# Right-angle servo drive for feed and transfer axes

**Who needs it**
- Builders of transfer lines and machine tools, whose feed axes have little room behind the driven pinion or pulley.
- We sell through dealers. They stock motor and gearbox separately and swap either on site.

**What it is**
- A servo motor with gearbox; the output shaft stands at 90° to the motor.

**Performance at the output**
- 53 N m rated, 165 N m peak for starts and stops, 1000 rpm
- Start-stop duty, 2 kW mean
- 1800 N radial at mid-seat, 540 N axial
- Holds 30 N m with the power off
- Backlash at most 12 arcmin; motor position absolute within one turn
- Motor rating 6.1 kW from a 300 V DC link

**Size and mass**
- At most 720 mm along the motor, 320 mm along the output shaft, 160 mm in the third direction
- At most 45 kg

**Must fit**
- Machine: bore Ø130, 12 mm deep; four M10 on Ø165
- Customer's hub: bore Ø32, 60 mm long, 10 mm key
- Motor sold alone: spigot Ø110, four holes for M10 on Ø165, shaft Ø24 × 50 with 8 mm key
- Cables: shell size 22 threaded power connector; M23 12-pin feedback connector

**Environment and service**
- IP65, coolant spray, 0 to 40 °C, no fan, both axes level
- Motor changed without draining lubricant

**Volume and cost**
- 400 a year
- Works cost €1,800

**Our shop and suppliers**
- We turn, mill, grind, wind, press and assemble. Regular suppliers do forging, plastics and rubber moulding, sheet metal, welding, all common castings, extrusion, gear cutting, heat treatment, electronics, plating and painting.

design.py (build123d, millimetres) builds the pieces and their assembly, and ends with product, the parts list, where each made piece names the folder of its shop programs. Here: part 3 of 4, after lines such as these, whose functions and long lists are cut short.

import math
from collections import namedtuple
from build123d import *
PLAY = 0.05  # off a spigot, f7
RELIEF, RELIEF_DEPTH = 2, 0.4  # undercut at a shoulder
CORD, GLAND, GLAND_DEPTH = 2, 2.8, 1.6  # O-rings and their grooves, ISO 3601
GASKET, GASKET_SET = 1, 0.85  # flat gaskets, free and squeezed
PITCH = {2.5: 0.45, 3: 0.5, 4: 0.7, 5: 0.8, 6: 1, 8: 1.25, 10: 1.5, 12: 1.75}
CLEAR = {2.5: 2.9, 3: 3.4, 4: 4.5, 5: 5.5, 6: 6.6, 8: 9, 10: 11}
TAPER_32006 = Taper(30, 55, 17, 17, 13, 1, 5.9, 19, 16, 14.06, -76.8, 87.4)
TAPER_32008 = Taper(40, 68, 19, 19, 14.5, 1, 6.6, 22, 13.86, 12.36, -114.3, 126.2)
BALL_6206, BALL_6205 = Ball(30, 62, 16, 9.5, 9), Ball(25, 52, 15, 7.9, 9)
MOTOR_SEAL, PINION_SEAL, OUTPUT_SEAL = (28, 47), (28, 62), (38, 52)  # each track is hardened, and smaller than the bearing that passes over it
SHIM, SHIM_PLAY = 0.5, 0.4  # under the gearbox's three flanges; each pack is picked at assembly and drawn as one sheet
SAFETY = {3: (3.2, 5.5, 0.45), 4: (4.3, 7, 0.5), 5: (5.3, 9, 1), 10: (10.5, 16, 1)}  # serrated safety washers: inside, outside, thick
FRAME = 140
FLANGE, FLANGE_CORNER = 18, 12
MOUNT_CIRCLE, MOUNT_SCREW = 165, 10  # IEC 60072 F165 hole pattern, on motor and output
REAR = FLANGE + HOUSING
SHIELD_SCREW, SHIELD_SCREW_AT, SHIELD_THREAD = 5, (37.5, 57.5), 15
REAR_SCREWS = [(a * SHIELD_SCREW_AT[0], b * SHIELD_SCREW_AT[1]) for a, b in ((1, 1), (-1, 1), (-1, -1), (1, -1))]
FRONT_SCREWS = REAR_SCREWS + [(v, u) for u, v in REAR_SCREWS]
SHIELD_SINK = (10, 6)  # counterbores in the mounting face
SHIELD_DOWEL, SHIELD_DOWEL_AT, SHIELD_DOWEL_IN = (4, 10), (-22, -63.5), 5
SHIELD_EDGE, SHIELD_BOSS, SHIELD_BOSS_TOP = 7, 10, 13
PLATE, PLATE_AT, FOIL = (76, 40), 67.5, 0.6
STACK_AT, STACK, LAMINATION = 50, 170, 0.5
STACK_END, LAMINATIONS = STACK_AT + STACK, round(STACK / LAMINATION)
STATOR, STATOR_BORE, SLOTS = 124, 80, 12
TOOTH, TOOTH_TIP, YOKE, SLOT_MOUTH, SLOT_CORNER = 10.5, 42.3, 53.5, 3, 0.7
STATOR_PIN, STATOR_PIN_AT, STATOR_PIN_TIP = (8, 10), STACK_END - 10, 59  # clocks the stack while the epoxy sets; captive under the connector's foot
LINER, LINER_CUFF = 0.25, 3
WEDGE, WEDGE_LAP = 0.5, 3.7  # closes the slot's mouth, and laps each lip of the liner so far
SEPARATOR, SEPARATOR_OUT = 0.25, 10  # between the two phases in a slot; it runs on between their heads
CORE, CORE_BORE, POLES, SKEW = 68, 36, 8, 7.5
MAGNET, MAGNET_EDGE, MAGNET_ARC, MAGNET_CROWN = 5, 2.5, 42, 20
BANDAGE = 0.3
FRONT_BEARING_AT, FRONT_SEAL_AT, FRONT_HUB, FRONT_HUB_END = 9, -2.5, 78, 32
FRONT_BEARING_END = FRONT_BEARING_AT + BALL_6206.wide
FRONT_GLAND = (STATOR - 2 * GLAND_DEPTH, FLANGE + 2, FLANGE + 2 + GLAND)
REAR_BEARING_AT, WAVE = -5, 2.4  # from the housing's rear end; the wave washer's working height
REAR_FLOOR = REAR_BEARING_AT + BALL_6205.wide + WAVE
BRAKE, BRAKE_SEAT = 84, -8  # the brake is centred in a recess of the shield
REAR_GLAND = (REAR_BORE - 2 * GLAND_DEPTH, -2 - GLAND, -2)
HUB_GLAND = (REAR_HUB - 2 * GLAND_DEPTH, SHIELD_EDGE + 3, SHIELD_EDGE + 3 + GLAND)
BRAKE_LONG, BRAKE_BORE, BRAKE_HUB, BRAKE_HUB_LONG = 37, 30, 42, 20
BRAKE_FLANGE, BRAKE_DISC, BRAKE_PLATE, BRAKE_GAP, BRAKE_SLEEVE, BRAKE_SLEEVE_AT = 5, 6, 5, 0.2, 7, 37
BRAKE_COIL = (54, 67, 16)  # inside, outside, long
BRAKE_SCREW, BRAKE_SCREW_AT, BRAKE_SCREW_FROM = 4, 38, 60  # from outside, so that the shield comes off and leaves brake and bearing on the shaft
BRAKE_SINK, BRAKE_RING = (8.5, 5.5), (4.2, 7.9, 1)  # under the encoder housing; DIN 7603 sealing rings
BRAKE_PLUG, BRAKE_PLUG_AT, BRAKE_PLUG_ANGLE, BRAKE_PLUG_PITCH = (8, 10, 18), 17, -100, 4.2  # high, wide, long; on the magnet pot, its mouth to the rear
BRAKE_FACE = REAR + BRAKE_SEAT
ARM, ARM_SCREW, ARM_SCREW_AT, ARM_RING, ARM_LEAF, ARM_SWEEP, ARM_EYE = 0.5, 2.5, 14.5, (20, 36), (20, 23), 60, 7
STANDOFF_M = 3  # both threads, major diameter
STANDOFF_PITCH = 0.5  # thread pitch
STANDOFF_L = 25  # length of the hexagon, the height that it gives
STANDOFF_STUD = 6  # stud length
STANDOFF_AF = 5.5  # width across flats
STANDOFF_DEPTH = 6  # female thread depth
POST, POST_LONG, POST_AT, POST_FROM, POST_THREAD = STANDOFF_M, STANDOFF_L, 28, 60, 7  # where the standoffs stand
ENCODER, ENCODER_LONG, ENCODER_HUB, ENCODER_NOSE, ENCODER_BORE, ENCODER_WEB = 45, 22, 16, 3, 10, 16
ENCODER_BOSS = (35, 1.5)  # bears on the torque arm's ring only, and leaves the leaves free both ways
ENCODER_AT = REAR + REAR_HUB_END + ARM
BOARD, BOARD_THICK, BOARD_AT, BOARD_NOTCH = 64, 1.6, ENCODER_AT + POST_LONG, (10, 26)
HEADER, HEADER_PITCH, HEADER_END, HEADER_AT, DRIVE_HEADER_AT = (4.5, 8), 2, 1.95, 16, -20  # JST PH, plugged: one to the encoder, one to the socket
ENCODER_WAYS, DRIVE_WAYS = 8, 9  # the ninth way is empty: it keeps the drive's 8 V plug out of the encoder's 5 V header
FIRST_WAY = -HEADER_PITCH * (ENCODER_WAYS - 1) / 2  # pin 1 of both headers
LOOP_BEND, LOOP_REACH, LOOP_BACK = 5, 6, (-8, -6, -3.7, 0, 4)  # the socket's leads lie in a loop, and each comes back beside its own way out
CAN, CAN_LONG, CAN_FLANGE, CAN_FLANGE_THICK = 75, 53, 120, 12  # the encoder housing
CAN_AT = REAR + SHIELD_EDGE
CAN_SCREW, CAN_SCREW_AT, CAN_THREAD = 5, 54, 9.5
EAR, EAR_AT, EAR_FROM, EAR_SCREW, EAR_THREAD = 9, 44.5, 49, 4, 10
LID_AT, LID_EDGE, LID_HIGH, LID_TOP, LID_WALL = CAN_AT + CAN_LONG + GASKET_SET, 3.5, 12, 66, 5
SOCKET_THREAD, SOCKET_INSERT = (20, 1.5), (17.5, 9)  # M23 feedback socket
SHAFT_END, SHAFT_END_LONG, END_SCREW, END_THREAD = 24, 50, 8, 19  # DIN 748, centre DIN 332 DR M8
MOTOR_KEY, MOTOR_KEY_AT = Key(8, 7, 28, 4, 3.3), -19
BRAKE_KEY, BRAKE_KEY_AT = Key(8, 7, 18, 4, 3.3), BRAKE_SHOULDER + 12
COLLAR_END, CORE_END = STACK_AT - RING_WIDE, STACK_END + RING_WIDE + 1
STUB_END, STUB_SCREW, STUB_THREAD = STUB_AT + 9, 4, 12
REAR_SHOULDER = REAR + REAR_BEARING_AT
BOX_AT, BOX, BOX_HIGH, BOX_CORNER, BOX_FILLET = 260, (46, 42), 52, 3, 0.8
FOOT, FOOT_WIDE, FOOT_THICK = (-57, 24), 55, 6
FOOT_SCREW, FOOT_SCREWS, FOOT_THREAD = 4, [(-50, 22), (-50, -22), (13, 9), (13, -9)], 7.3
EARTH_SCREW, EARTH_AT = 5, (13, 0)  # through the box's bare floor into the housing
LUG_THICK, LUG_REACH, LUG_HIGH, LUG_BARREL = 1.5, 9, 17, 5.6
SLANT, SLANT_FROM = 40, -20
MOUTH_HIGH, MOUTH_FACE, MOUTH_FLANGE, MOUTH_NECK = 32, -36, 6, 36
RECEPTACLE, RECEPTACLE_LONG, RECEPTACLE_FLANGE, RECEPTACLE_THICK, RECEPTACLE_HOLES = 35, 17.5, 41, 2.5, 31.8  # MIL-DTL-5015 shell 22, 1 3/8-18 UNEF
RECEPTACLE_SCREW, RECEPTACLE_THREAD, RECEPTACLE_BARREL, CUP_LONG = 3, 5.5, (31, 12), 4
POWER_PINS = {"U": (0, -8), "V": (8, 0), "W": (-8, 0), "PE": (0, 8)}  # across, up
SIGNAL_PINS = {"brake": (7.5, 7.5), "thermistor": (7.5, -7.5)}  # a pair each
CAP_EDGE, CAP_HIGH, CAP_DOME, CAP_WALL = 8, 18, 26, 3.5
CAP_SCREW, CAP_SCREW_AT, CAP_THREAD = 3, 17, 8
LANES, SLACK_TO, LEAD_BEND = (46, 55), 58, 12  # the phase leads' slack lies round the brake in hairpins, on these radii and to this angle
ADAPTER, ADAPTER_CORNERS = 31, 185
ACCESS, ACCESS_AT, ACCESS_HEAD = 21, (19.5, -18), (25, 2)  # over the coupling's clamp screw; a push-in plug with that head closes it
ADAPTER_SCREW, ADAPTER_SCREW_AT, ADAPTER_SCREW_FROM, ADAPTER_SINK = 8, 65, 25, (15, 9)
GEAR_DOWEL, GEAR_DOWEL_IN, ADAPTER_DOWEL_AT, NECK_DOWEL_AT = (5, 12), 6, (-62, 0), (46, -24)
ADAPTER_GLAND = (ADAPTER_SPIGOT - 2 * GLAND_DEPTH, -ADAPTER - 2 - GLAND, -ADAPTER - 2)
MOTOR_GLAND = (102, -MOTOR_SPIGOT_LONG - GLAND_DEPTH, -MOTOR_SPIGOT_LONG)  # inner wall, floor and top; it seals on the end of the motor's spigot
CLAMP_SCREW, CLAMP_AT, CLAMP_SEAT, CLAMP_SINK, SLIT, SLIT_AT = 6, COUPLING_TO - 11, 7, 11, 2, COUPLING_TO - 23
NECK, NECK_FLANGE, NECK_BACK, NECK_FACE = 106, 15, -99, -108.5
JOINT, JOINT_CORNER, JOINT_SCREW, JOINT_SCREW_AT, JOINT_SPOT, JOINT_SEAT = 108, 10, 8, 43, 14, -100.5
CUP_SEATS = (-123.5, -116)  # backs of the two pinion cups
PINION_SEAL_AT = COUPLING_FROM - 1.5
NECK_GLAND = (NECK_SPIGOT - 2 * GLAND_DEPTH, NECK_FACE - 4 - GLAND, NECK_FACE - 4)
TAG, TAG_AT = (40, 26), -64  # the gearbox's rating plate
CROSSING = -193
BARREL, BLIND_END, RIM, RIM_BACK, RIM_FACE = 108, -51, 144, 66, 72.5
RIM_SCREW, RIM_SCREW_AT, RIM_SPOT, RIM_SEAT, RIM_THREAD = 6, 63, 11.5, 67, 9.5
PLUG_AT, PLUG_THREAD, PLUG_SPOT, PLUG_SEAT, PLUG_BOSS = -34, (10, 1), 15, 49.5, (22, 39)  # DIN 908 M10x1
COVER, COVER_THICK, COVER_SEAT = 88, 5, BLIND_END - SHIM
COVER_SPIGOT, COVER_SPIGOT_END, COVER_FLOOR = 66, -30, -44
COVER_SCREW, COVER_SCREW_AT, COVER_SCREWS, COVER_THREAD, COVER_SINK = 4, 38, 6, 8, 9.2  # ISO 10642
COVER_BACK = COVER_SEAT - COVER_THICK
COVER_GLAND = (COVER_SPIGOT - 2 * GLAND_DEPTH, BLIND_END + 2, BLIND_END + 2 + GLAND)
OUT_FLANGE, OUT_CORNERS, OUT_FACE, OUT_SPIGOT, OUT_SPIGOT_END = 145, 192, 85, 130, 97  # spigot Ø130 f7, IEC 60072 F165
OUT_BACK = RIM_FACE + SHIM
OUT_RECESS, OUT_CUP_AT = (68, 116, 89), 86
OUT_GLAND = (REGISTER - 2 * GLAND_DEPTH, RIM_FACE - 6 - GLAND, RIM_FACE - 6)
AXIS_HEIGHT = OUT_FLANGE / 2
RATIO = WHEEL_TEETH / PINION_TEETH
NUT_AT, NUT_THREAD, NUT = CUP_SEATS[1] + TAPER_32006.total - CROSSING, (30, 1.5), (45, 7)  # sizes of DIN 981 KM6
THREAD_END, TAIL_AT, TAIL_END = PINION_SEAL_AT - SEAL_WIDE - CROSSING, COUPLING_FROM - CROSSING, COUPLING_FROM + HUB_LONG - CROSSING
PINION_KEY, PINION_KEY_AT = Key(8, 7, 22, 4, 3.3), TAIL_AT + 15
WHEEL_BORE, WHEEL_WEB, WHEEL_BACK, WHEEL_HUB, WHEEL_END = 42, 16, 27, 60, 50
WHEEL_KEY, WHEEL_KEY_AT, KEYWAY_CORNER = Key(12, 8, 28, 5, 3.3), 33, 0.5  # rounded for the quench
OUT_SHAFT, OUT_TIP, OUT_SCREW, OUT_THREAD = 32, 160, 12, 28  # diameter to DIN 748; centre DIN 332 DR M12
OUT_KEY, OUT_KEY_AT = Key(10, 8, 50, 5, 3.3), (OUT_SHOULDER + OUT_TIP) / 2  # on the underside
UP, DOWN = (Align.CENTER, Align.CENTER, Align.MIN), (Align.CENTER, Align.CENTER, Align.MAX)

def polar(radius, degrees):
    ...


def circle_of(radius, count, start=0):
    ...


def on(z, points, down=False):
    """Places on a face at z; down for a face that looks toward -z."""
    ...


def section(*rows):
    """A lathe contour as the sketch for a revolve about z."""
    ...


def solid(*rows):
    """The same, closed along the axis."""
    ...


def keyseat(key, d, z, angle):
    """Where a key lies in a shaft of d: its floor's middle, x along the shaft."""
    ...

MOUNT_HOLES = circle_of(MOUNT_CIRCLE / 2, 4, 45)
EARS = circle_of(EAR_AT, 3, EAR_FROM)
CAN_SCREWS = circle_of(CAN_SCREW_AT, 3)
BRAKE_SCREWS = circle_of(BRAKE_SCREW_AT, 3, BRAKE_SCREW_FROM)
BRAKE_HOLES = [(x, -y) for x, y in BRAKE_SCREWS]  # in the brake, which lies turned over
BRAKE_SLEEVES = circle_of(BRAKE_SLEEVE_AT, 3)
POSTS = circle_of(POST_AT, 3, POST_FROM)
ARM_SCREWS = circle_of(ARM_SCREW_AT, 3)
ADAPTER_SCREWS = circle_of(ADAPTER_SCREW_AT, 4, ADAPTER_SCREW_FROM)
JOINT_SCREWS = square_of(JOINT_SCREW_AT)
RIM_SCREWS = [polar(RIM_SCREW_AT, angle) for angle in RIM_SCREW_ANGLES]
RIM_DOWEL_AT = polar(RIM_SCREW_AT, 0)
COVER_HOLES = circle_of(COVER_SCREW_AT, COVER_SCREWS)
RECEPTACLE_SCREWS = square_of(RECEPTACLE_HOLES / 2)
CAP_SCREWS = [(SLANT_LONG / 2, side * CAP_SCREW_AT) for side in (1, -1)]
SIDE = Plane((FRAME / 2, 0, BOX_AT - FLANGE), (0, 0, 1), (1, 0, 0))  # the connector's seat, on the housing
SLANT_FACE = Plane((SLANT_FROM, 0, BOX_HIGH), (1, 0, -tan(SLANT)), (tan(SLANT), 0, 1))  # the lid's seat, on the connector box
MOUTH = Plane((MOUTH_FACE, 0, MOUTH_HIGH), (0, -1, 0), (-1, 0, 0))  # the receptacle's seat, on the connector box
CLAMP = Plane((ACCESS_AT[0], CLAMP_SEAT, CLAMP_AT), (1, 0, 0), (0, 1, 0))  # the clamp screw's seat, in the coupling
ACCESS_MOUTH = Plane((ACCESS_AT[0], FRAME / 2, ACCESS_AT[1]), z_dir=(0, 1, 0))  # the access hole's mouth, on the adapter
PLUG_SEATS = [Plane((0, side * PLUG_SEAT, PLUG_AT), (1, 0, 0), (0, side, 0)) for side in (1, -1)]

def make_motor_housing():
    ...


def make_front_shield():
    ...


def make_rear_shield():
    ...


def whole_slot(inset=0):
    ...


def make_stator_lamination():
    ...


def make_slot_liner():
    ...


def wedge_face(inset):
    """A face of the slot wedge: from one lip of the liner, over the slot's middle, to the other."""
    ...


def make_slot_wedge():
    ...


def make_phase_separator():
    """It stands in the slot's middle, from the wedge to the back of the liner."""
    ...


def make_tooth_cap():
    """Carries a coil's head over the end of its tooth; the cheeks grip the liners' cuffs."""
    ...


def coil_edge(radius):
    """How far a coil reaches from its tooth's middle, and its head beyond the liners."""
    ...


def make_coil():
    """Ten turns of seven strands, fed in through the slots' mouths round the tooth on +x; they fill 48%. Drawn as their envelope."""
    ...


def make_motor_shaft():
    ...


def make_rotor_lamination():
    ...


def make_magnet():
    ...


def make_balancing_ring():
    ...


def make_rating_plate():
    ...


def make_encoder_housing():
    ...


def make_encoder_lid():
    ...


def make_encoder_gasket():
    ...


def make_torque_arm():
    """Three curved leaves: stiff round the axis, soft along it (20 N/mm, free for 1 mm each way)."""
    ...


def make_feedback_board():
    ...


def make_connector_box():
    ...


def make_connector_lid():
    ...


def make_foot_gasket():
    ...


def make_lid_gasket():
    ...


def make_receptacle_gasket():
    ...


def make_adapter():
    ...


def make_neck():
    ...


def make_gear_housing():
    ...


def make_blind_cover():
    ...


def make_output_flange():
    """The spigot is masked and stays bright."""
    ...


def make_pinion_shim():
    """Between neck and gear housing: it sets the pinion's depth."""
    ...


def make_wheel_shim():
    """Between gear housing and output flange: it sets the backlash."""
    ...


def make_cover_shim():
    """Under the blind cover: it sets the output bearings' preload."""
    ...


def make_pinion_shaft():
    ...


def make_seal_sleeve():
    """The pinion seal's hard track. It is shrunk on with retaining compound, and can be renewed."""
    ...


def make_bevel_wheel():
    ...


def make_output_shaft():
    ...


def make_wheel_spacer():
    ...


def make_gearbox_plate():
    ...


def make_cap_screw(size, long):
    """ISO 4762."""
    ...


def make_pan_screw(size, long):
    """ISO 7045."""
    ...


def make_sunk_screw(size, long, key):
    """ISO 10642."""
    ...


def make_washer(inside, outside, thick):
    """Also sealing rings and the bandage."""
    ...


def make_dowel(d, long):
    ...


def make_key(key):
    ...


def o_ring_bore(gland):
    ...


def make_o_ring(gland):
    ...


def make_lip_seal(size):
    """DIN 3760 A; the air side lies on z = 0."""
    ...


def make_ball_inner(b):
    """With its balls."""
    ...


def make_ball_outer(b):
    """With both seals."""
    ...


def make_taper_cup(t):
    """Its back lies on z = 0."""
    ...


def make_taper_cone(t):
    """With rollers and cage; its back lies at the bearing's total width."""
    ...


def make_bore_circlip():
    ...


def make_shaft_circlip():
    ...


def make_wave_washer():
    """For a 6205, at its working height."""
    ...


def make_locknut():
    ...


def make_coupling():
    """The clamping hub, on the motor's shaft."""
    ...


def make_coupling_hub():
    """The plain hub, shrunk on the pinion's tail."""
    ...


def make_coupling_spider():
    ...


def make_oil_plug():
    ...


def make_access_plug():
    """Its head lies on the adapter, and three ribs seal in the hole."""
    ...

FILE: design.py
def make_brake_body():
    """Friction flange, three sleeves and the magnet pot; the mounting face lies on z = 0."""
    pot, inside = BRAKE_FLANGE + BRAKE_DISC + BRAKE_PLATE + BRAKE_GAP, BRAKE_HUB + 2
    with BuildPart() as body:
        revolve(section((inside, 0), (BRAKE, 0, 0.5), (BRAKE, BRAKE_FLANGE), (inside, BRAKE_FLANGE)))
        revolve(section((inside, pot), (BRAKE_COIL[0], pot), (BRAKE_COIL[0], pot + BRAKE_COIL[2]), (BRAKE_COIL[1], pot + BRAKE_COIL[2]), (BRAKE_COIL[1], pot),
                        (BRAKE, pot), (BRAKE, BRAKE_LONG, 1), (inside, BRAKE_LONG, 1)))
        with Locations(on(0, BRAKE_SLEEVES)):
            Cylinder(BRAKE_SLEEVE / 2, pot, align=UP)
        with Locations(on(0, BRAKE_HOLES)):
            Cylinder(BRAKE_SCREW / 2, BRAKE_FLANGE, align=UP, mode=Mode.SUBTRACT)
    return body.part


def make_brake_plug():
    """The brake's socket with the latched plug in it, as one piece."""
    high, wide, long = BRAKE_PLUG
    with BuildPart() as plug:
        with BuildSketch():
            Rectangle(BRAKE / 2 + high, wide, align=(Align.MIN, Align.CENTER))
            Circle(BRAKE / 2, mode=Mode.SUBTRACT)
        extrude(amount=long)
        with Locations((BRAKE / 2 + high, 0, 2)):
            Box(3, wide / 3, long / 2, align=UP)
    return plug.part


def make_brake_armature():
    with BuildPart() as plate:
        with BuildSketch(Plane.XY.offset(BRAKE_FLANGE + BRAKE_DISC)):
            Circle(BRAKE / 2)
            Circle(BRAKE_HUB / 2 + 1, mode=Mode.SUBTRACT)
            with Locations(BRAKE_SLEEVES):
                Circle(BRAKE_SLEEVE / 2 + 0.1, mode=Mode.SUBTRACT)
        extrude(amount=BRAKE_PLATE)
    return plate.part


def make_brake_disc():
    face, end = BRAKE_FLANGE, BRAKE_FLANGE + BRAKE_HUB_LONG
    rim = 2 * BRAKE_SLEEVE_AT - BRAKE_SLEEVE - 2
    with BuildPart() as disc:
        revolve(section((BRAKE_BORE, face, 0.5), (rim, face), (rim, face + BRAKE_DISC), (BRAKE_HUB, face + BRAKE_DISC), (BRAKE_HUB, end, 0.5), (BRAKE_BORE, end, 0.5)))
        Box(BRAKE_BORE / 2 + BRAKE_KEY.in_hub, BRAKE_KEY.wide + PLAY, 2 * end, align=(Align.MAX, Align.CENTER, Align.CENTER), mode=Mode.SUBTRACT)
    return disc.part


def make_encoder_body():
    with BuildPart() as body:
        revolve(section((ENCODER_HUB + 0.1, 0), (ENCODER_BOSS[0], 0), ENCODER_BOSS, (ENCODER, ENCODER_BOSS[1], 0.5), (ENCODER, ENCODER_LONG, 1), (ENCODER_HUB + 0.1, ENCODER_LONG)))
        with Locations(on(0, ARM_SCREWS)):
            Cylinder(ARM_SCREW / 2, 6, align=UP, mode=Mode.SUBTRACT)
    return body.part


def make_encoder_shaft():
    floor, end = STUB_END + 1 - ENCODER_AT, ENCODER_LONG - 0.5
    with BuildPart() as shaft:
        revolve(section((ENCODER_BORE, -ENCODER_NOSE, 0.4), (ENCODER_HUB, -ENCODER_NOSE), (ENCODER_HUB, end), (9, end), (9, ENCODER_WEB),
                        (CLEAR[STUB_SCREW], ENCODER_WEB), (CLEAR[STUB_SCREW], floor), (ENCODER_BORE, floor)))
    return shaft.part


def make_standoff():
    with BuildPart() as standoff:
        Cylinder(0.59 * STANDOFF_AF, STANDOFF_L, align=UP)
        chamfer(standoff.edges().filter_by(GeomType.CIRCLE), 0.08 * STANDOFF_AF)  # turned ends, which cut the hexagon's corners
        with BuildSketch():
            RegularPolygon(STANDOFF_AF / 2, 6, major_radius=False, rotation=30)
        extrude(amount=STANDOFF_L, mode=Mode.INTERSECT)
        with Locations((0, 0, STANDOFF_L)):
            Cylinder(STANDOFF_M / 2, STANDOFF_DEPTH, align=DOWN, mode=Mode.SUBTRACT)  # female thread, at its major diameter
        Cylinder(STANDOFF_M / 2 - 0.65 * STANDOFF_PITCH, 1.5 * STANDOFF_PITCH, align=DOWN)  # undercut
        with Locations((0, 0, -1.5 * STANDOFF_PITCH)):
            Cylinder(STANDOFF_M / 2, STANDOFF_STUD - 1.5 * STANDOFF_PITCH, align=DOWN)  # stud
        chamfer(standoff.edges().group_by(Axis.Z)[0], 0.6 * STANDOFF_PITCH)
    return standoff.part


def make_header(ways):
    """Its pin 1 lies on y = 0."""
    (wide, high), row = HEADER, HEADER_PITCH * (ways - 1)
    with BuildPart() as header:
        with Locations((0, row / 2)):
            Box(wide, row + 2 * HEADER_END, high - 1.5, align=UP)
            Box(wide - 1, row + 2 * HEADER_END - 2, high, align=UP)
        with Locations((wide / 2, row / 2, high - 2)):
            Box(1.2, 4, 2, align=UP)
    return header.part


def make_feedback_socket():
    with BuildPart() as socket:
        with BuildSketch():
            RegularPolygon(12, 6, major_radius=False)
        extrude(amount=3)
        revolve(solid((SOCKET_INSERT[0], -SOCKET_INSERT[1]), (SOCKET_INSERT[0], -6), (SOCKET_THREAD[0], -6, 0.8), (SOCKET_THREAD[0], 1), (23, 1), (23, 14, 0.5)))
        with Locations((0, 0, 4)):
            Cylinder(9.5, 10, align=UP, mode=Mode.SUBTRACT)
            with Locations(circle_of(6, 9) + circle_of(2.3, 3)):
                Cylinder(0.5, 7, align=UP)
            with Locations((9.5, 0)):
                Box(2, 2, 9, align=UP)
    return socket.part


def make_receptacle():
    """Its flange lies on z = 0 and its mouth looks up."""
    top, pitch, deep = RECEPTACLE_THICK + RECEPTACLE_LONG, 25.4 / 18, 15
    ridges = [row for k in range(9) for row in ((RECEPTACLE - 1.2, RECEPTACLE_THICK + 2 + k * pitch), (RECEPTACLE, RECEPTACLE_THICK + 2 + (k + 0.5) * pitch))]
    signals = [(side * x, y) for x, y in SIGNAL_PINS.values() for side in (1, -1)]
    with BuildPart() as receptacle:
        with BuildSketch():
            RectangleRounded(RECEPTACLE_FLANGE, RECEPTACLE_FLANGE, BOX_CORNER + 1)
            with Locations(RECEPTACLE_SCREWS):
                Circle(1.6, mode=Mode.SUBTRACT)
        extrude(amount=RECEPTACLE_THICK)
        revolve(solid((RECEPTACLE_BARREL[0], -RECEPTACLE_BARREL[1], 0.5), (RECEPTACLE_BARREL[0], 1), (RECEPTACLE - 1.2, 1), *ridges,
                      (RECEPTACLE - 1.2, ridges[-1][1] + pitch / 2), (RECEPTACLE - 1.2, top, 0.4)))
        with Locations((0, 0, top - deep)):
            Cylinder(RECEPTACLE_BARREL[0] / 2 + 0.3, deep, align=UP, mode=Mode.SUBTRACT)
            with Locations((0, RECEPTACLE_BARREL[0] / 2)):  # the polarising key
                Box(2.3, 2, deep - 2, align=UP)
        for pins, d in ((list(POWER_PINS.values()), 3.6), (signals, 1.6)):
            with Locations(on(-RECEPTACLE_BARREL[1] - CUP_LONG, pins)):
                Cylinder(d / 2, RECEPTACLE_BARREL[1] + CUP_LONG + top - 4, align=UP)
    return receptacle.part


def make_earth_lug():
    """Its barrel stands up, on the -x side."""
    with BuildPart() as lug:
        with BuildSketch():
            SlotCenterPoint((1 - LUG_REACH / 2, 0), (0, 0), 9.5)
            Circle(2.65, mode=Mode.SUBTRACT)
        extrude(amount=LUG_THICK)
        with Locations((-LUG_REACH, 0)):
            Cylinder(LUG_BARREL / 2, LUG_HIGH, align=UP)
    return lug.part


def make_thermistor():
    with BuildPart() as bead:
        Box(6, 3, 2, align=UP)
        fillet(bead.edges().filter_by(Axis.Z), 1)
    return bead.part

# ==== Places in the product: x along the motor, the output shaft toward -y

MOTOR = Plane((0, 0, AXIS_HEIGHT), (0, 1, 0), (1, 0, 0)).location
OUTPUT = Plane((CROSSING, 0, AXIS_HEIGHT), (1, 0, 0), (0, -1, 0)).location
PINION_PLACE = MOTOR * Pos(0, 0, CROSSING)
KEYS_DOWN = OUTPUT * Rot(0, 0, -90)
OVER = Rot(180, 0, 0)
CONNECTOR = MOTOR * Pos(0, 0, FLANGE) * SIDE.location
SQUEEZE = Pos(0, 0, (GASKET_SET - GASKET) / 2)
CAP_PLACE = CONNECTOR * SLANT_FACE.location * Pos(0, 0, GASKET_SET)
RECEPTACLE_PLACE = CONNECTOR * MOUTH.location * Pos(0, 0, GASKET_SET)
BRAKE_PLACE = MOTOR * Pos(0, 0, BRAKE_FACE) * OVER
EARTH_PLACE = CONNECTOR * Pos(*EARTH_AT, FOOT_THICK)
COIL_MIDDLE = (TOOTH_TIP + YOKE) / 2
SEPARATOR_PLACE = Plane(((whole_slot(LINER)[3][0] + wedge_face(LINER + WEDGE)[1][0] - 0.05) / 2, -SEPARATOR / 2, STACK / 2), (0, 0, 1), (0, 1, 0)).location
THERMISTOR_AT = (YOKE - LINER, STACK_END + LINER_CUFF + 9.5)


def along(z, turn=0):
    return MOTOR * Pos(0, 0, z) * Rot(0, 0, turn)


def across(z):
    return OUTPUT * Pos(0, 0, z)


def middle(gland):
    return (gland[1] + gland[2]) / 2


def copies(name, count, first=1):
    return [f"{name}-{k}" for k in range(first, first + count)]


def made(name, material, finish):
    return {name: {"folder": name.lower().replace(" ", "_"), "material": material, "finish": finish}}


def bought(name, what, material=None, finish=None, grams=None, **more):
    given = {"bought": what, "material": material, "finish": finish, "grams": grams, **more}
    return {name: {key: value for key, value in given.items() if value is not None}}


def thread(male, d, pitch, start, end, at=(0, 0)):
    return {"male": male, "d": d, "pitch": pitch, "from": [*at, start], "to": [*at, end]}


def put(names, way, travel):
    return {"put": [names] if isinstance(names, str) else names, "from": list(way), "travel": travel}


def group(name, first, *steps):
    return {"group": name, "steps": [{"put": [first] if isinstance(first, str) else first}, *steps]}


def seen(vector):
    """A way in the motor's frame, as it lies in the product."""
    return [round(vector[k], 3) for k in (2, 0, 1)]


def outward(degrees):
    return seen((*polar(1, degrees), 0))


def lead(d, colour, *stations):
    """A wire through stations (point, way) in the motor's frame."""
    through = [["frame", [round(v, 2) for v in (MOTOR * Pos(*point)).position], seen(tuple(Vector(*way).normalized()))] for point, way in stations]
    return {"d": d, "finish": f"{colour} rubber", "through": through}


def cup(pin, side=1):
    """The end of a solder cup of the receptacle."""
    return FRAME / 2 + MOUTH_HIGH + pin[1], side * pin[0], BOX_AT + MOUTH_FACE - GASKET_SET + RECEPTACLE_BARREL[1] + CUP_LONG


def from_pin(pin, drop, lane, way, bend, side=1):
    """From a solder cup, down through the window at station drop, and round a bend into the lane of that radius, that way round the axis."""
    u, v, z = cup(pin, side)
    across_to = v + way * bend
    turn_at = math.sqrt((lane + bend) ** 2 - across_to**2)
    return [((u, v, z), (0, 0, 1)), ((u - (drop - z), v, drop), (-1, 0, 0)), ((turn_at, v, drop), (-1, 0, 0)),
            in_lane(lane, math.degrees(math.atan2(across_to, turn_at)), drop, way)]


def in_lane(radius, angle, z, way, rise=0):
    return (*polar(radius, angle), z), (*polar(way, angle + 90), rise)


def hairpin(radius, way, level, bend):
    """Out along a lane, round a half turn toward the winding, and back at station level."""
    angle = way * SLACK_TO
    return [in_lane(radius, angle, level + 2 * bend, way), in_lane(radius, angle + way * math.degrees(bend / radius), level + bend, 0, -1), in_lane(radius, angle, level, -way)]


def phase_lead(colour, pin, coil, lane, way):
    """Its hairpin gives 70 mm of slack: it is soldered to the receptacle outside the box, then drawn back and laced."""
    landing, drop = min(lane, YOKE - 1.5), BOX_AT - 7.5
    return lead(4, colour, *from_pin(pin, drop, lane, way, LEAD_BEND), *hairpin(lane, way, STACK_END + 22, LEAD_BEND + 0.5),
                (on_head(coil, landing), in_lane(landing, coil * 360 / SLOTS, 0, -way, -0.5)[1]))


def thermistor_lead(side):
    lane, level = LANES[0] + 1.2 * (1 - side), STACK_END + 18
    return lead(1, "white", *from_pin(SIGNAL_PINS["thermistor"], level + 8, lane, -1, 6, side), *hairpin(lane, -1, level, 4), in_lane(lane, side - 25, level, 1),
                ((THERMISTOR_AT[0] + 1, side / 2 - 10, THERMISTOR_AT[1] + 2 + side), (0.1, 1, -0.5)), ((THERMISTOR_AT[0] + 1, -3, THERMISTOR_AT[1] + 0.6 * side), (0, 1, 0)))


def brake_lead(side):
    """It ends in the brake's plug, which a finger reaches from the housing's open rear end."""
    lane, mouth, bend = BRAKE / 2 + BRAKE_PLUG[0] / 2, BRAKE_FACE - BRAKE_PLUG_AT, 6
    angle, level = BRAKE_PLUG_ANGLE - side * math.degrees(BRAKE_PLUG_PITCH / 2 / lane), mouth + bend + 2 + 2 * side
    turn = math.degrees((level - mouth) / lane)
    return lead(1.5, "red", *from_pin(SIGNAL_PINS["brake"], BOX_AT + side, lane, -1, bend, side), in_lane(lane, -50, level, -1), in_lane(lane, angle + turn, level, -1), in_lane(lane, angle, mouth, 0, -1))


def earth_lead():
    (u, v, z), lug = cup(POWER_PINS["PE"]), (FRAME / 2 + FOOT_THICK + LUG_HIGH, 0, BOX_AT + EARTH_AT[0] - LUG_REACH)
    return lead(4, "green", ((u, v, z), (0, 0, 1)), ((u, v, lug[2] - (u - lug[0])), (0, 0, 1)), (lug, (-1, 0, 0)))


def service_loop(v, back, plug_top):
    """From the board's plug to the socket, in a loop that lets the lid lift 45 mm while the plug is pushed on or pulled."""
    top, low, rise = plug_top + LOOP_BEND, plug_top - LOOP_BEND, LOOP_REACH - LOOP_BEND - 1
    return [((DRIVE_HEADER_AT, v, plug_top), (0, 0, 1)), ((DRIVE_HEADER_AT + LOOP_BEND, v, top), (1, 0, 0)), ((LOOP_REACH, v, top), (1, 0, 0)),
            ((LOOP_REACH + LOOP_BEND, (v + back) / 2, plug_top), (0, (back - v) / 10, -1)), ((rise + LOOP_BEND, back, low), (-1, 0, 0)), ((rise, back, plug_top), (0, 0, 1)),
            ((rise, back, LID_AT + LID_HIGH - SOCKET_INSERT[1]), (0, 0, 1))]


def on_head(coil, radius=COIL_MIDDLE):
    return (*polar(radius, coil * 360 / SLOTS), STACK_END + LINER_CUFF + coil_edge(radius))


def jumper(first, last, radius):
    """From one coil's front head, round the axis, to another's."""
    crest, start, end = STACK_AT - LINER_CUFF - coil_edge(radius), first * 360 / SLOTS, last * 360 / SLOTS
    station = lambda angle, z, rise: ((*polar(radius, angle), z), (*polar(1, angle + 90), rise))
    level = [station(start + 15 * k, crest - 3.5, 0) for k in range(1, round((end - start) / 15))]
    return lead(3, "orange", station(start, crest, -0.6), *level, station(end, crest, 0.6))


if __name__ == "__main__":
    stator_lamination, rotor_lamination, liner, coil, magnet = make_stator_lamination(), make_rotor_lamination(), make_slot_liner(), make_coil(), make_magnet()
    ring, small_cup, small_cone = make_balancing_ring(), make_taper_cup(TAPER_32006), make_taper_cone(TAPER_32006)
    shield_screw, small_dowel, dowel = make_cap_screw(SHIELD_SCREW, 25), make_dowel(*SHIELD_DOWEL), make_dowel(*GEAR_DOWEL)
    wedge, separator, tooth_cap, bond_washer = make_slot_wedge(), make_phase_separator(), make_tooth_cap(), make_washer(*SAFETY[CAP_SCREW])
    cup_places = [along(CUP_SEATS[0]) * OVER, along(CUP_SEATS[1]), across(COVER_FLOOR)]
    assembly = Compound(children=[
        across(0) * make_output_flange(),  # Output flange-1
        across(0) * make_gear_housing(),  # Gear housing-1
        across(0) * make_blind_cover(),  # Blind cover-1
        along(0) * make_neck(),  # Neck-1
        along(TAG_AT) * make_gearbox_plate(),  # Gearbox plate-1
        along(0) * make_adapter(),  # Adapter-1
        MOTOR * ACCESS_MOUTH.location * make_access_plug(),  # Access plug-1
        KEYS_DOWN * make_output_shaft(),  # Output shaft-1
        KEYS_DOWN * make_bevel_wheel(),  # Bevel wheel-1
        across(WHEEL_END) * make_wheel_spacer(),  # Wheel spacer-1
        across(RIM_FACE) * make_wheel_shim(),  # Wheel shim-1
        across(COVER_SEAT) * make_cover_shim(),  # Cover shim-1
        KEYS_DOWN * keyseat(WHEEL_KEY, WHEEL_BORE, WHEEL_KEY_AT, 0).location * make_key(WHEEL_KEY),  # Wheel key-1
        KEYS_DOWN * keyseat(OUT_KEY, OUT_SHAFT, OUT_KEY_AT, 0).location * make_key(OUT_KEY),  # Output key-1
        across(OUT_CUP_AT) * OVER * make_taper_cup(TAPER_32008),  # Output bearing cup-1
        across(OUT_CUP_AT) * OVER * make_taper_cone(TAPER_32008),  # Output bearing cone-1
        *[place * small_cup for place in cup_places],  # Taper bearing cup
        *[place * small_cone for place in cup_places],  # Taper bearing cone
        across(OUT_SPIGOT_END) * OVER * make_lip_seal(OUTPUT_SEAL),  # Output seal-1
        across(middle(OUT_GLAND)) * make_o_ring(OUT_GLAND),  # Flange O-ring-1
        *[place * make_o_ring(COVER_GLAND) for place in (across(middle(COVER_GLAND)), along(REAR + middle(HUB_GLAND)))],  # Small O-ring
        along(middle(NECK_GLAND)) * make_o_ring(NECK_GLAND),  # Neck O-ring-1
        along(middle(ADAPTER_GLAND)) * make_o_ring(ADAPTER_GLAND),  # Adapter O-ring-1
        along(MOTOR_GLAND[2] - CORD / 2) * make_o_ring(MOTOR_GLAND),  # Motor O-ring-1
        *[OUTPUT * place * make_cap_screw(RIM_SCREW, 14) for place in on(RIM_SEAT, RIM_SCREWS, True)],  # Rim screw
        *[OUTPUT * place * make_sunk_screw(COVER_SCREW, 12, 2.5) for place in on(COVER_BACK + (COVER_SINK - 2.24 * COVER_SCREW) / 2, COVER_HOLES, True)],  # Cover screw
        *[OUTPUT * seat.location * make_washer(10, 14, 1) for seat in PLUG_SEATS],  # Plug ring
        *[OUTPUT * seat.offset(1).location * make_oil_plug() for seat in PLUG_SEATS],  # Oil plug
        *[place * Pos(0, 0, -GEAR_DOWEL_IN) * dowel for place in (OUTPUT * Pos(*RIM_DOWEL_AT, OUT_BACK), MOTOR * Pos(*NECK_DOWEL_AT, NECK_FACE), MOTOR * Pos(*ADAPTER_DOWEL_AT, -ADAPTER))],  # Gearbox dowel
        *[MOTOR * place * make_cap_screw(JOINT_SCREW, 18) for place in on(JOINT_SEAT, JOINT_SCREWS)],  # Neck screw
        *[MOTOR * place * make_cap_screw(ADAPTER_SCREW, 35) for place in on(-ADAPTER_SINK[1], ADAPTER_SCREWS)],  # Adapter screw
        PINION_PLACE * make_pinion_shaft(),  # Pinion shaft-1
        along(NECK_FACE - SHIM) * make_pinion_shim(),  # Pinion shim-1
        along(CROSSING + NUT_AT) * make_locknut(),  # Locknut-1
        along(CROSSING + THREAD_END) * make_seal_sleeve(),  # Seal sleeve-1
        along(PINION_SEAL_AT) * OVER * make_lip_seal(PINION_SEAL),  # Pinion seal-1
        PINION_PLACE * keyseat(PINION_KEY, SHAFT_END, PINION_KEY_AT, 180).location * make_key(PINION_KEY),  # Pinion key-1
        along(0) * make_coupling(),  # Coupling-1
        along(0) * make_coupling_spider(),  # Coupling spider-1
        along(0) * make_coupling_hub(),  # Coupling hub-1
        MOTOR * CLAMP.location * make_cap_screw(CLAMP_SCREW, 20),  # Clamp screw-1
        *[MOTOR * place * make_washer(*SAFETY[MOUNT_SCREW]) for place in on(FLANGE, MOUNT_HOLES)],  # Lock washer
        *[MOTOR * place * make_cap_screw(MOUNT_SCREW, 40) for place in on(FLANGE + SAFETY[MOUNT_SCREW][2], MOUNT_HOLES)],  # Motor screw
        along(0) * make_front_shield(),  # Front shield-1
        along(FLANGE) * make_motor_housing(),  # Motor housing-1
        along(REAR) * make_rear_shield(),  # Rear shield-1
        Pos(PLATE_AT, 0, AXIS_HEIGHT + FRAME / 2) * make_rating_plate(),  # Rating plate-1
        *[MOTOR * place * shield_screw for place in on(SHIELD_SINK[1], FRONT_SCREWS, True) + on(REAR + SHIELD_BOSS_TOP, REAR_SCREWS)],  # Shield screw
        *[MOTOR * Pos(*SHIELD_DOWEL_AT, z - SHIELD_DOWEL_IN) * small_dowel for z in (FLANGE, REAR)],  # Shield dowel
        along(middle(FRONT_GLAND)) * make_o_ring(FRONT_GLAND),  # Front O-ring-1
        along(REAR + middle(REAR_GLAND)) * make_o_ring(REAR_GLAND),  # Rear O-ring-1
        *[along(STACK_AT + k * LAMINATION) * stator_lamination for k in range(LAMINATIONS)],  # Stator lamination
        along(STATOR_PIN_AT) * Plane.YZ.offset(STATOR_PIN_TIP).location * make_dowel(*STATOR_PIN),  # Stator pin-1
        *[along(STACK_AT - LINER_CUFF, (k + 0.5) * 360 / SLOTS) * liner for k in range(SLOTS)],  # Slot liner
        *[along(STACK_AT - LINER_CUFF, (k + 0.5) * 360 / SLOTS) * wedge for k in range(SLOTS)],  # Slot wedge
        *[along(STACK_AT, (k + 0.5) * 360 / SLOTS) * SEPARATOR_PLACE * separator for k in range(SLOTS)],  # Phase separator
        *[along(z, k * 360 / SLOTS) * facing * tooth_cap for z, facing in ((STACK_AT, OVER), (STACK_END, Location())) for k in range(SLOTS)],  # Tooth cap
        *[along(STACK_AT - LINER_CUFF, k * 360 / SLOTS) * coil for k in range(SLOTS)],  # Coil
        along(THERMISTOR_AT[1]) * Plane.YZ.offset(THERMISTOR_AT[0]).location * make_thermistor(),  # Thermistor-1
        along(0) * make_motor_shaft(),  # Motor shaft-1
        *[along(STACK_AT + k * LAMINATION) * rotor_lamination for k in range(LAMINATIONS // 2)],  # Rotor lamination
        *[along(STACK_AT + (k + 1) * LAMINATION) * OVER * rotor_lamination for k in range(LAMINATIONS // 2, LAMINATIONS)],  # Rotor lamination
        *[along(STACK_AT + row * STACK / 2, k * 360 / POLES + (0.5 - row) * SKEW) * magnet for row in (0, 1) for k in range(POLES)],  # Magnet
        along(STACK_AT) * make_washer(CORE + 2 * MAGNET, CORE + 2 * (MAGNET + BANDAGE), STACK),  # Bandage-1
        *[along(z) * ring for z in (COLLAR_END, STACK_END)],  # Balancing ring
        MOTOR * keyseat(MOTOR_KEY, SHAFT_END, MOTOR_KEY_AT, 180).location * make_key(MOTOR_KEY),  # Motor key-1
        MOTOR * keyseat(BRAKE_KEY, BRAKE_BORE, BRAKE_KEY_AT, 180).location * make_key(BRAKE_KEY),  # Brake key-1
        along(FRONT_SEAL_AT) * make_lip_seal(MOTOR_SEAL),  # Motor seal-1
        along(FRONT_BEARING_AT) * make_ball_inner(BALL_6206),  # Front bearing inner ring-1
        along(FRONT_BEARING_AT) * make_ball_outer(BALL_6206),  # Front bearing outer ring-1
        along(FRONT_BEARING_END) * make_bore_circlip(),  # Bore circlip-1
        along(FRONT_BEARING_AT) * OVER * make_shaft_circlip(),  # Shaft circlip-1
        along(REAR_SHOULDER) * make_ball_inner(BALL_6205),  # Rear bearing inner ring-1
        along(REAR_SHOULDER) * make_ball_outer(BALL_6205),  # Rear bearing outer ring-1
        along(REAR + REAR_FLOOR - WAVE) * make_wave_washer(),  # Wave washer-1
        BRAKE_PLACE * make_brake_body(),  # Brake body-1
        BRAKE_PLACE * Pos(0, 0, BRAKE_FLANGE + BRAKE_DISC + BRAKE_PLATE + BRAKE_GAP) * make_washer(*BRAKE_COIL),  # Brake coil-1
        BRAKE_PLACE * make_brake_armature(),  # Brake armature-1
        BRAKE_PLACE * make_brake_disc(),  # Brake disc-1
        along(BRAKE_FACE - BRAKE_PLUG_AT, BRAKE_PLUG_ANGLE) * OVER * make_brake_plug(),  # Brake plug-1
        *[MOTOR * place * make_washer(*BRAKE_RING) for place in on(CAN_AT - BRAKE_SINK[1], BRAKE_SCREWS)],  # Brake ring
        *[MOTOR * place * make_cap_screw(BRAKE_SCREW, 16) for place in on(CAN_AT - BRAKE_SINK[1] + BRAKE_RING[2], BRAKE_SCREWS)],  # Brake screw
        EARTH_PLACE * make_earth_lug(),  # Earth lug-1
        EARTH_PLACE * Pos(0, 0, LUG_THICK) * make_washer(*SAFETY[EARTH_SCREW]),  # Earth washer-1
        EARTH_PLACE * Pos(0, 0, LUG_THICK + SAFETY[EARTH_SCREW][2]) * make_cap_screw(EARTH_SCREW, 18),  # Earth screw-1
        along(ENCODER_AT - ARM) * make_torque_arm(),  # Torque arm-1
        along(ENCODER_AT) * make_encoder_body(),  # Encoder body-1
        along(ENCODER_AT) * make_encoder_shaft(),  # Encoder shaft-1
        along(ENCODER_AT + ENCODER_WEB) * make_washer(*SAFETY[STUB_SCREW]),  # Small washer-1
        along(ENCODER_AT + ENCODER_WEB + SAFETY[STUB_SCREW][2]) * make_cap_screw(STUB_SCREW, 20),  # Encoder screw-1
        *[MOTOR * place * make_pan_screw(ARM_SCREW, 5) for place in on(ENCODER_AT - ARM, ARM_SCREWS, True)],  # Arm screw
        *[MOTOR * place * make_standoff() for place in on(ENCODER_AT, POSTS)],  # Standoff
        along(BOARD_AT) * make_feedback_board(),  # Feedback board-1
        MOTOR * Pos(HEADER_AT, FIRST_WAY, BOARD_AT + BOARD_THICK) * make_header(ENCODER_WAYS),  # Board plug-1
        MOTOR * Pos(DRIVE_HEADER_AT, FIRST_WAY, BOARD_AT + BOARD_THICK) * make_header(DRIVE_WAYS),  # Drive plug-1
        *[MOTOR * place * make_pan_screw(POST, 6) for place in on(BOARD_AT + BOARD_THICK, POSTS)],  # Board screw
        along(CAN_AT) * make_encoder_housing(),  # Encoder housing-1
        *[MOTOR * place * make_cap_screw(CAN_SCREW, 20) for place in on(CAN_AT + CAN_FLANGE_THICK, CAN_SCREWS)],  # Encoder housing screw
        along(CAN_AT + CAN_LONG) * SQUEEZE * make_encoder_gasket(),  # Encoder gasket-1
        along(LID_AT) * make_encoder_lid(),  # Encoder lid-1
        *[MOTOR * place * make_pan_screw(EAR_SCREW, 12) for place in on(LID_AT + LID_EDGE, EARS)],  # Encoder lid screw
        along(LID_AT + LID_HIGH) * make_feedback_socket(),  # Feedback socket-1
        CONNECTOR * SQUEEZE * make_foot_gasket(),  # Foot gasket-1
        CONNECTOR * make_connector_box(),  # Connector box-1
        *[CONNECTOR * place * make_cap_screw(FOOT_SCREW, 12) for place in on(FOOT_THICK, FOOT_SCREWS)],  # Foot screw
        CONNECTOR * MOUTH.location * SQUEEZE * make_receptacle_gasket(),  # Receptacle gasket-1
        RECEPTACLE_PLACE * make_receptacle(),  # Power receptacle-1
        *[RECEPTACLE_PLACE * place * make_pan_screw(RECEPTACLE_SCREW, 8) for place in on(RECEPTACLE_THICK + SAFETY[RECEPTACLE_SCREW][2], RECEPTACLE_SCREWS)],  # Receptacle screw
        *[RECEPTACLE_PLACE * place * bond_washer for place in on(RECEPTACLE_THICK, RECEPTACLE_SCREWS)],  # Bond washer
        CONNECTOR * SLANT_FACE.location * SQUEEZE * make_lid_gasket(),  # Lid gasket-1
        CAP_PLACE * make_connector_lid(),  # Connector lid-1
        *[CAP_PLACE * place * bond_washer for place in on(CAP_EDGE, CAP_SCREWS)],  # Bond washer
        *[CAP_PLACE * place * make_cap_screw(CAP_SCREW, 16) for place in on(CAP_EDGE + SAFETY[CAP_SCREW][2], CAP_SCREWS)],  # Connector lid screw
    ])

    BLACK, BRIGHT = "#26282e paint", "bright steel"
    REARWARD, FORWARD, TIPWARD, SIDEWARD, UPWARD, DOWNWARD = (1, 0, 0), (-1, 0, 0), (0, -1, 0), (0, 1, 0), (0, 0, 1), (0, 0, -1)
    OFF_SLANT = (*polar(1, 90 - SLANT), 0)
    stator_sheets, rotor_sheets = copies("Stator lamination", LAMINATIONS), copies("Rotor lamination", LAMINATIONS)
    bonded = LAMINATIONS - math.ceil(RELIEF / LAMINATION)  # the last sheets lie over the bore's relief
    liners, coils, magnets = copies("Slot liner", SLOTS), copies("Coil", SLOTS), copies("Magnet", 2 * POLES)
    wedges, separators, tooth_caps = copies("Slot wedge", SLOTS), copies("Phase separator", SLOTS), copies("Tooth cap", 2 * SLOTS)
    front_bearing, rear_bearing = ([f"{end} bearing {ring} ring-1" for ring in ("inner", "outer")] for end in ("Front", "Rear"))
    brake, encoder = ["Brake body-1", "Brake coil-1", "Brake armature-1", "Brake disc-1", "Brake plug-1"], ["Encoder body-1", "Encoder shaft-1"]
    coupling = ["Coupling-1", "Coupling spider-1", "Coupling hub-1"]
    BRAKE_NAME = "spring-applied holding brake 11 N m, 24 V 0.5 A, bore 30, 84 x 37, tapped flange, keyed two-way plug"
    COUPLING_NAME = "backlash-free jaw coupling, size 24, 55 x 78, spider 98 Shore A, 60 N m rated, 120 N m peak, keyed bores 24, one clamping hub"
    ENCODER_NAME = "optical sine encoder, absolute single-turn, 512 lines, 5 V 70 mA, hollow shaft 10, 45 x 22"
    plug_top, board_plugs = BOARD_AT + BOARD_THICK + HEADER[1], ["Board plug-1", "Drive plug-1"]

    product = {
        "name": "Servo motor with right-angle gearbox",
        "yearly": 400,
        "pieces": {
            **made("Output flange", "cast iron", BLACK),
            **made("Gear housing", "cast iron", BLACK), **made("Neck", "cast iron", BLACK),
            **made("Blind cover", "steel C45", BLACK), **made("Adapter", "aluminium 6061-T6", BLACK),
            **made("Gearbox plate", "aluminium 5052-H32", BLACK), **made("Rating plate", "aluminium 5052-H32", "#4a4d55 paint"),
            **made("Output shaft", "alloy steel 42CrMo4", BRIGHT), **made("Wheel spacer", "steel C45", BRIGHT), **made("Seal sleeve", "bearing steel 100Cr6", BRIGHT),
            **made("Pinion shim", "steel DC01", "blackened steel"), **made("Wheel shim", "steel DC01", "blackened steel"), **made("Cover shim", "steel DC01", "blackened steel"),
            **made("Bevel wheel", "case-hardening steel 16MnCr5", BRIGHT), **made("Pinion shaft", "case-hardening steel 16MnCr5", BRIGHT),
            **made("Motor housing", "aluminium 6063-T6", BLACK), **made("Front shield", "aluminium A356", BLACK), **made("Rear shield", "aluminium A356", BLACK),
            **made("Stator lamination", "electrical steel M400-50A", "steel"), **made("Rotor lamination", "electrical steel M400-50A", "steel"),
            **made("Slot liner", "PET", "white plastic"), **made("Slot wedge", "PET", "white plastic"), **made("Phase separator", "PET", "white plastic"),
            **made("Tooth cap", "PPS-GF40", "#d9cfb4 plastic"),
            **made("Motor shaft", "steel C45", BRIGHT), **made("Balancing ring", "steel C45", BRIGHT),
            **made("Torque arm", "stainless spring steel 301", "stainless steel"), **made("Feedback board", "FR4", "green plastic"),
            **made("Encoder housing", "aluminium A356", BLACK), **made("Encoder lid", "aluminium 6061-T6", BLACK),
            **made("Connector box", "aluminium A356", BLACK), **made("Connector lid", "aluminium A356", BLACK),
            **made("Encoder gasket", "rubber NBR", "black rubber"), **made("Foot gasket", "rubber NBR", "black rubber"),
            **made("Lid gasket", "rubber NBR", "black rubber"), **made("Receptacle gasket", "rubber NBR", "black rubber"),
            **bought("Coil", "enamelled copper winding wire 0.8, grade 2, class F, 10 turns of 7 strands, 32 A", "copper", "copper", 132),
            **bought("Thermistor", "NTC winding thermistor 2 kOhm, 155 C", "epoxy", "blue plastic", 0.2),
            **bought("Magnet", "arc magnet NdFeB N38UH, 85 x 25.6 x 5, nickel plated", "neodymium magnet", "nickel", 65),
            **bought("Bandage", "glass-fibre banding tape 0.3, resin impregnated", "glass fibre", "#d8c98a plastic", 24),
            **bought("Output bearing cup", "taper roller bearing 32008, 40 x 68 x 19", "bearing steel 100Cr6", "ground steel", 88),
            **bought("Output bearing cone", "taper roller bearing 32008, 40 x 68 x 19", "bearing steel 100Cr6", "ground steel", 182),
            **bought("Taper bearing cup", "taper roller bearing 32006, 30 x 55 x 17", "bearing steel 100Cr6", "ground steel", 56),
            **bought("Taper bearing cone", "taper roller bearing 32006, 30 x 55 x 17", "bearing steel 100Cr6", "ground steel", 114),
            **bought("Front bearing inner ring", "ball bearing 6206-2RS C3, 30 x 62 x 16", "bearing steel 100Cr6", "ground steel", 90),
            **bought("Front bearing outer ring", "ball bearing 6206-2RS C3, 30 x 62 x 16", "bearing steel 100Cr6", "ground steel", 110),
            **bought("Rear bearing inner ring", "ball bearing 6205-2RS, 25 x 52 x 15", "bearing steel 100Cr6", "ground steel", 56),
            **bought("Rear bearing outer ring", "ball bearing 6205-2RS, 25 x 52 x 15", "bearing steel 100Cr6", "ground steel", 74),
            **bought("Output seal", "rotary shaft seal 38 x 52 x 7, type A, nbr, 0.5 bar", "rubber", "black rubber", 15),
            **bought("Pinion seal", "rotary shaft seal 28 x 62 x 7, type A, fkm, 0.5 bar", "rubber FKM", "black rubber", 30),
            **bought("Motor seal", "rotary shaft seal 28 x 47 x 7, type A, fkm", "rubber FKM", "black rubber", 18),
            **bought("Flange O-ring", f"ORING {o_ring_bore(OUT_GLAND)}x{CORD}"), **bought("Small O-ring", f"ORING {o_ring_bore(COVER_GLAND)}x{CORD}"),
            **bought("Neck O-ring", f"ORING {o_ring_bore(NECK_GLAND)}x{CORD}"), **bought("Front O-ring", f"ORING {o_ring_bore(FRONT_GLAND)}x{CORD}"),
            **bought("Rear O-ring", f"ORING {o_ring_bore(REAR_GLAND)}x{CORD}"),
            **bought("Adapter O-ring", f"ORING {o_ring_bore(ADAPTER_GLAND)}x{CORD}"), **bought("Motor O-ring", f"ORING {o_ring_bore(MOTOR_GLAND)}x{CORD}"),
            **bought("Access plug", f"ribbed push-in sealing plug for hole {ACCESS}, head {ACCESS_HEAD[0]} x {ACCESS_HEAD[1]}, nbr", "rubber", "black rubber", 5),
            **bought("Coupling", COUPLING_NAME, "aluminium", "aluminium", 150,
                     threads=[{"male": False, "d": CLAMP_SCREW, "pitch": PITCH[CLAMP_SCREW], "from": [ACCESS_AT[0], -SLIT / 2, CLAMP_AT], "to": [ACCESS_AT[0], -15, CLAMP_AT]}]),
            **bought("Coupling hub", COUPLING_NAME, "aluminium", "aluminium", 170), **bought("Coupling spider", COUPLING_NAME, "polyurethane", "red plastic", 15),
            **{name: {"bought": f"parallel key DIN6885 A {key.wide} x {key.high} x {key.long}, steel C45", "material": "steel C45", "finish": BRIGHT}
               for name, key in (("Wheel key", WHEEL_KEY), ("Output key", OUT_KEY), ("Pinion key", PINION_KEY), ("Motor key", MOTOR_KEY), ("Brake key", BRAKE_KEY))},
            **bought("Locknut", "self-locking slotted nut with friction ring, size KM6, M30x1.5", "steel", "zinc steel", 43, threads=[thread(False, *NUT_THREAD, 0, NUT[1])]),
            **bought("Oil plug", "screw plug DIN908 M10x1, steel, hexagon socket 5", "mild steel S235", BLACK, 7.3, threads=[thread(True, *PLUG_THREAD, -1.5, -8)]),
            **bought("Plug ring", "flat sealing ring DIN 7603 10 x 14 x 1, copper, for M10", "copper", "copper", 0.64),
            **bought("Bore circlip", "bore circlip DIN 472 62 x 2, groove 65 x 2.15", "spring steel", "blackened steel", 12, flexible=True),

            **bought("Shaft circlip", "shaft circlip DIN 471 30 x 1.5, groove 28.6 x 1.6", "spring steel", "blackened steel", 3.2, flexible=True),
            **bought("Wave washer", "wave spring washer for bearing 6205, 51.6 x 43.5 x 0.6, 100 N", "spring steel", BRIGHT, 2.85, flexible=True),
            **bought("Lock washer", "serrated safety washer S10, 10.5 x 16 x 1", "spring steel", "zinc steel", 0.9),
            **bought("Earth washer", "serrated safety washer VS5, 5.3 x 9 x 1", "spring steel", "zinc steel", 0.3),
            **bought("Bond washer", "serrated safety washer S3, 3.2 x 5.5 x 0.45", "spring steel", "zinc steel", 0.05),
            **bought("Brake ring", "flat sealing ring DIN 7603 4 x 8 x 1, copper, for M4", "copper", "copper", 0.3),
            **bought("Small washer", "serrated safety washer S4, 4.3 x 7 x 0.5", "spring steel", "zinc steel", 0.1),
            **bought("Brake body", BRAKE_NAME, "mild steel S235", "zinc steel", 640, threads=[thread(False, BRAKE_SCREW, PITCH[BRAKE_SCREW], 0, BRAKE_FLANGE, at) for at in BRAKE_HOLES]),
            **bought("Brake coil", BRAKE_NAME, "copper", "copper", 130), **bought("Brake plug", BRAKE_NAME, "PA6", "white plastic", 3),
            **bought("Brake armature", BRAKE_NAME, "mild steel S235", "steel", 150), **bought("Brake disc", BRAKE_NAME, "steel hub with lined disc", "dark grey plastic", 180),
            **bought("Encoder body", ENCODER_NAME, "aluminium", "aluminium", 70, threads=[thread(False, ARM_SCREW, PITCH[ARM_SCREW], 0, 6, at) for at in ARM_SCREWS]),
            **bought("Encoder shaft", ENCODER_NAME, "stainless steel", "stainless steel", 25),
            **bought("Standoff", "male-female hexagon standoff M3 x 25 + 6, 5.5 across flats, brass", "brass", "brass", 5.6,
                     threads=[thread(True, POST, PITCH[POST], -0.75, -6), thread(False, POST, PITCH[POST], POST_LONG, POST_LONG - 6)]),
            # Each header is soldered, and its plug pulls off; one piece
            **bought("Board plug", "JST PH header B8B-PH-K with its keyed plug, 8 ways, 100 V 2 A", "PA6", "white plastic", 0.9),
            **bought("Drive plug", "JST PH header B9B-PH-K with its keyed plug, 9 ways, 100 V 2 A", "PA6", "white plastic", 1),
            **bought("Feedback socket", "M23 signal socket, 12 pins, 160 V 7 A, IP67, with sealing ring, thread M20x1.5", "brass", "nickel", 35, threads=[thread(True, *SOCKET_THREAD, 0, -6)]),
            **bought("Power receptacle", "box receptacle MIL-DTL-5015 size 22, 4 x 46 A and 4 x 13 A, 500 V, IP67", "aluminium", "nickel", 60),
            **bought("Earth lug", "bare ring terminal 6 mm2, M5, angled 90 deg", "copper", "tin", 3),
            **bought("Gearbox dowel", "ISO2338 5x12"), **bought("Shield dowel", "ISO2338 4x10"), **bought("Stator pin", "ISO2338 8x10"),
            **bought("Rim screw", "ISO4762 M6x14", finish=BLACK), **bought("Cover screw", "ISO10642 M4x12", finish=BLACK), **bought("Neck screw", "ISO4762 M8x18", finish=BLACK),
            **bought("Adapter screw", "ISO4762 M8x35"), **bought("Clamp screw", "ISO4762 M6x20"), **bought("Motor screw", "ISO4762 M10x40"),
            **bought("Shield screw", "ISO4762 M5x25", finish=BLACK), **bought("Brake screw", "ISO4762 M4x16"), **bought("Earth screw", "ISO4762 M5x18"),
            **bought("Encoder screw", "ISO4762 M4x20"), **bought("Arm screw", "ISO7045 M2.5x5"), **bought("Board screw", "ISO7045 M3x6"),
            **bought("Encoder housing screw", "ISO4762 M5x20", finish=BLACK), **bought("Encoder lid screw", "ISO7045 M4x12", finish=BLACK),
            **bought("Foot screw", "ISO4762 M4x12", finish=BLACK), **bought("Receptacle screw", "ISO7045 M3x8", finish=BLACK), **bought("Connector lid screw", "ISO4762 M3x16", finish=BLACK),
        },
        "bodies": {
            "frame": ["Output flange-1"],
            "rotor": ["Motor shaft-1", *rotor_sheets, *magnets, "Bandage-1", *copies("Balancing ring", 2), "Motor key-1", "Brake key-1", "Brake disc-1", "Shaft circlip-1",
                      front_bearing[0], rear_bearing[0], "Encoder shaft-1", "Encoder screw-1", "Small washer-1", *coupling, "Clamp screw-1",
                      "Pinion shaft-1", "Pinion key-1", "Locknut-1", "Seal sleeve-1", *copies("Taper bearing cone", 2)],
            "output": ["Output shaft-1", "Bevel wheel-1", "Wheel spacer-1", "Wheel key-1", "Output key-1", "Output bearing cone-1", "Taper bearing cone-3"],
        },
        "joins": [
            *[[name, "Output shaft-1", "press"] for name in ("Bevel wheel-1", "Output bearing cone-1", "Taper bearing cone-3", "Output key-1")],
            *[[name, "Output flange-1", "press"] for name in ("Output bearing cup-1", "Output seal-1", "Gearbox dowel-1")],
            *[[name, "Neck-1", "press"] for name in ("Taper bearing cup-1", "Taper bearing cup-2", "Pinion seal-1", "Gearbox dowel-2", "Gearbox dowel-3")],
            *[[name, "Pinion shaft-1", "press"] for name in ("Taper bearing cone-1", "Taper bearing cone-2", "Seal sleeve-1", "Coupling hub-1")],
            *[[name, "Motor shaft-1", "press"] for name in (front_bearing[0], rear_bearing[0], *copies("Balancing ring", 2), *rotor_sheets)],
            *[[name, "Motor housing-1", "press"] for name in (*copies("Shield dowel", 2), "Stator pin-1")],
            *[[name, "Motor housing-1", "glue"] for name in stator_sheets[:bonded]],
            *[[name, before, "glue"] for name, before in zip(stator_sheets[1:], stator_sheets)],  # baked varnish makes one stack of the sheets
            ["Access plug-1", "Adapter-1", "press"], ["Taper bearing cup-3", "Blind cover-1", "press"], *[[name, "Front shield-1", "press"] for name in ("Motor seal-1", front_bearing[1])], ["Coupling-1", "Motor shaft-1", "clamp"],
            # Each magnet is bonded to all the sheets under it, and resin joins bandage, insulation and coils to all that they touch; one partner each
            *[[name, rotor_sheets[(k // POLES) * (LAMINATIONS - 1)], "glue"] for k, name in enumerate(magnets)], ["Bandage-1", "Magnet-1", "glue"],
            *[[name, stator_sheets[0], "glue"] for name in liners], *[[a, b, "glue"] for a, b in zip(coils, liners)], ["Thermistor-1", "Coil-1", "glue"],
            *[[a, b, "glue"] for a, b in (*zip(wedges, liners), *zip(separators, coils))], *[[name, stator_sheets[-(k // SLOTS)], "glue"] for k, name in enumerate(tooth_caps)],
            ["Rating plate-1", "Motor housing-1", "glue"], ["Gearbox plate-1", "Neck-1", "glue"],
            *[[name, "Feedback board-1", "solder"] for name in board_plugs],
        ],
        "joints": [
            {"name": "output", "type": "hinge", "on": "frame", "moves": "output", "at": [CROSSING, 0, AXIS_HEIGHT], "axis": list(TIPWARD)},
            {"name": "rotor", "type": "hinge", "on": "frame", "moves": "rotor", "at": [0, 0, AXIS_HEIGHT], "axis": list(REARWARD)},
        ],
        "couples": [{"follows": "rotor", "drive": "output", "ratio": -RATIO, "between": ["Pinion shaft-1", "Bevel wheel-1"]}],
        # 19.5 N m at stall, 60 N m peak and 3000 rpm at the motor, through 3:1 at an efficiency of 0.91; the brake holds 33 N m at the output
        "drives": [{"joint": "output", "by": ["Coil-1", "Magnet-1"], "rated": 53, "peak": 165, "speed": 6000, "brake": True}],
        "tools": [{"on": "Output shaft-1", "at": [CROSSING, -OUT_KEY_AT, AXIS_HEIGHT], "payload_kg": 180}],
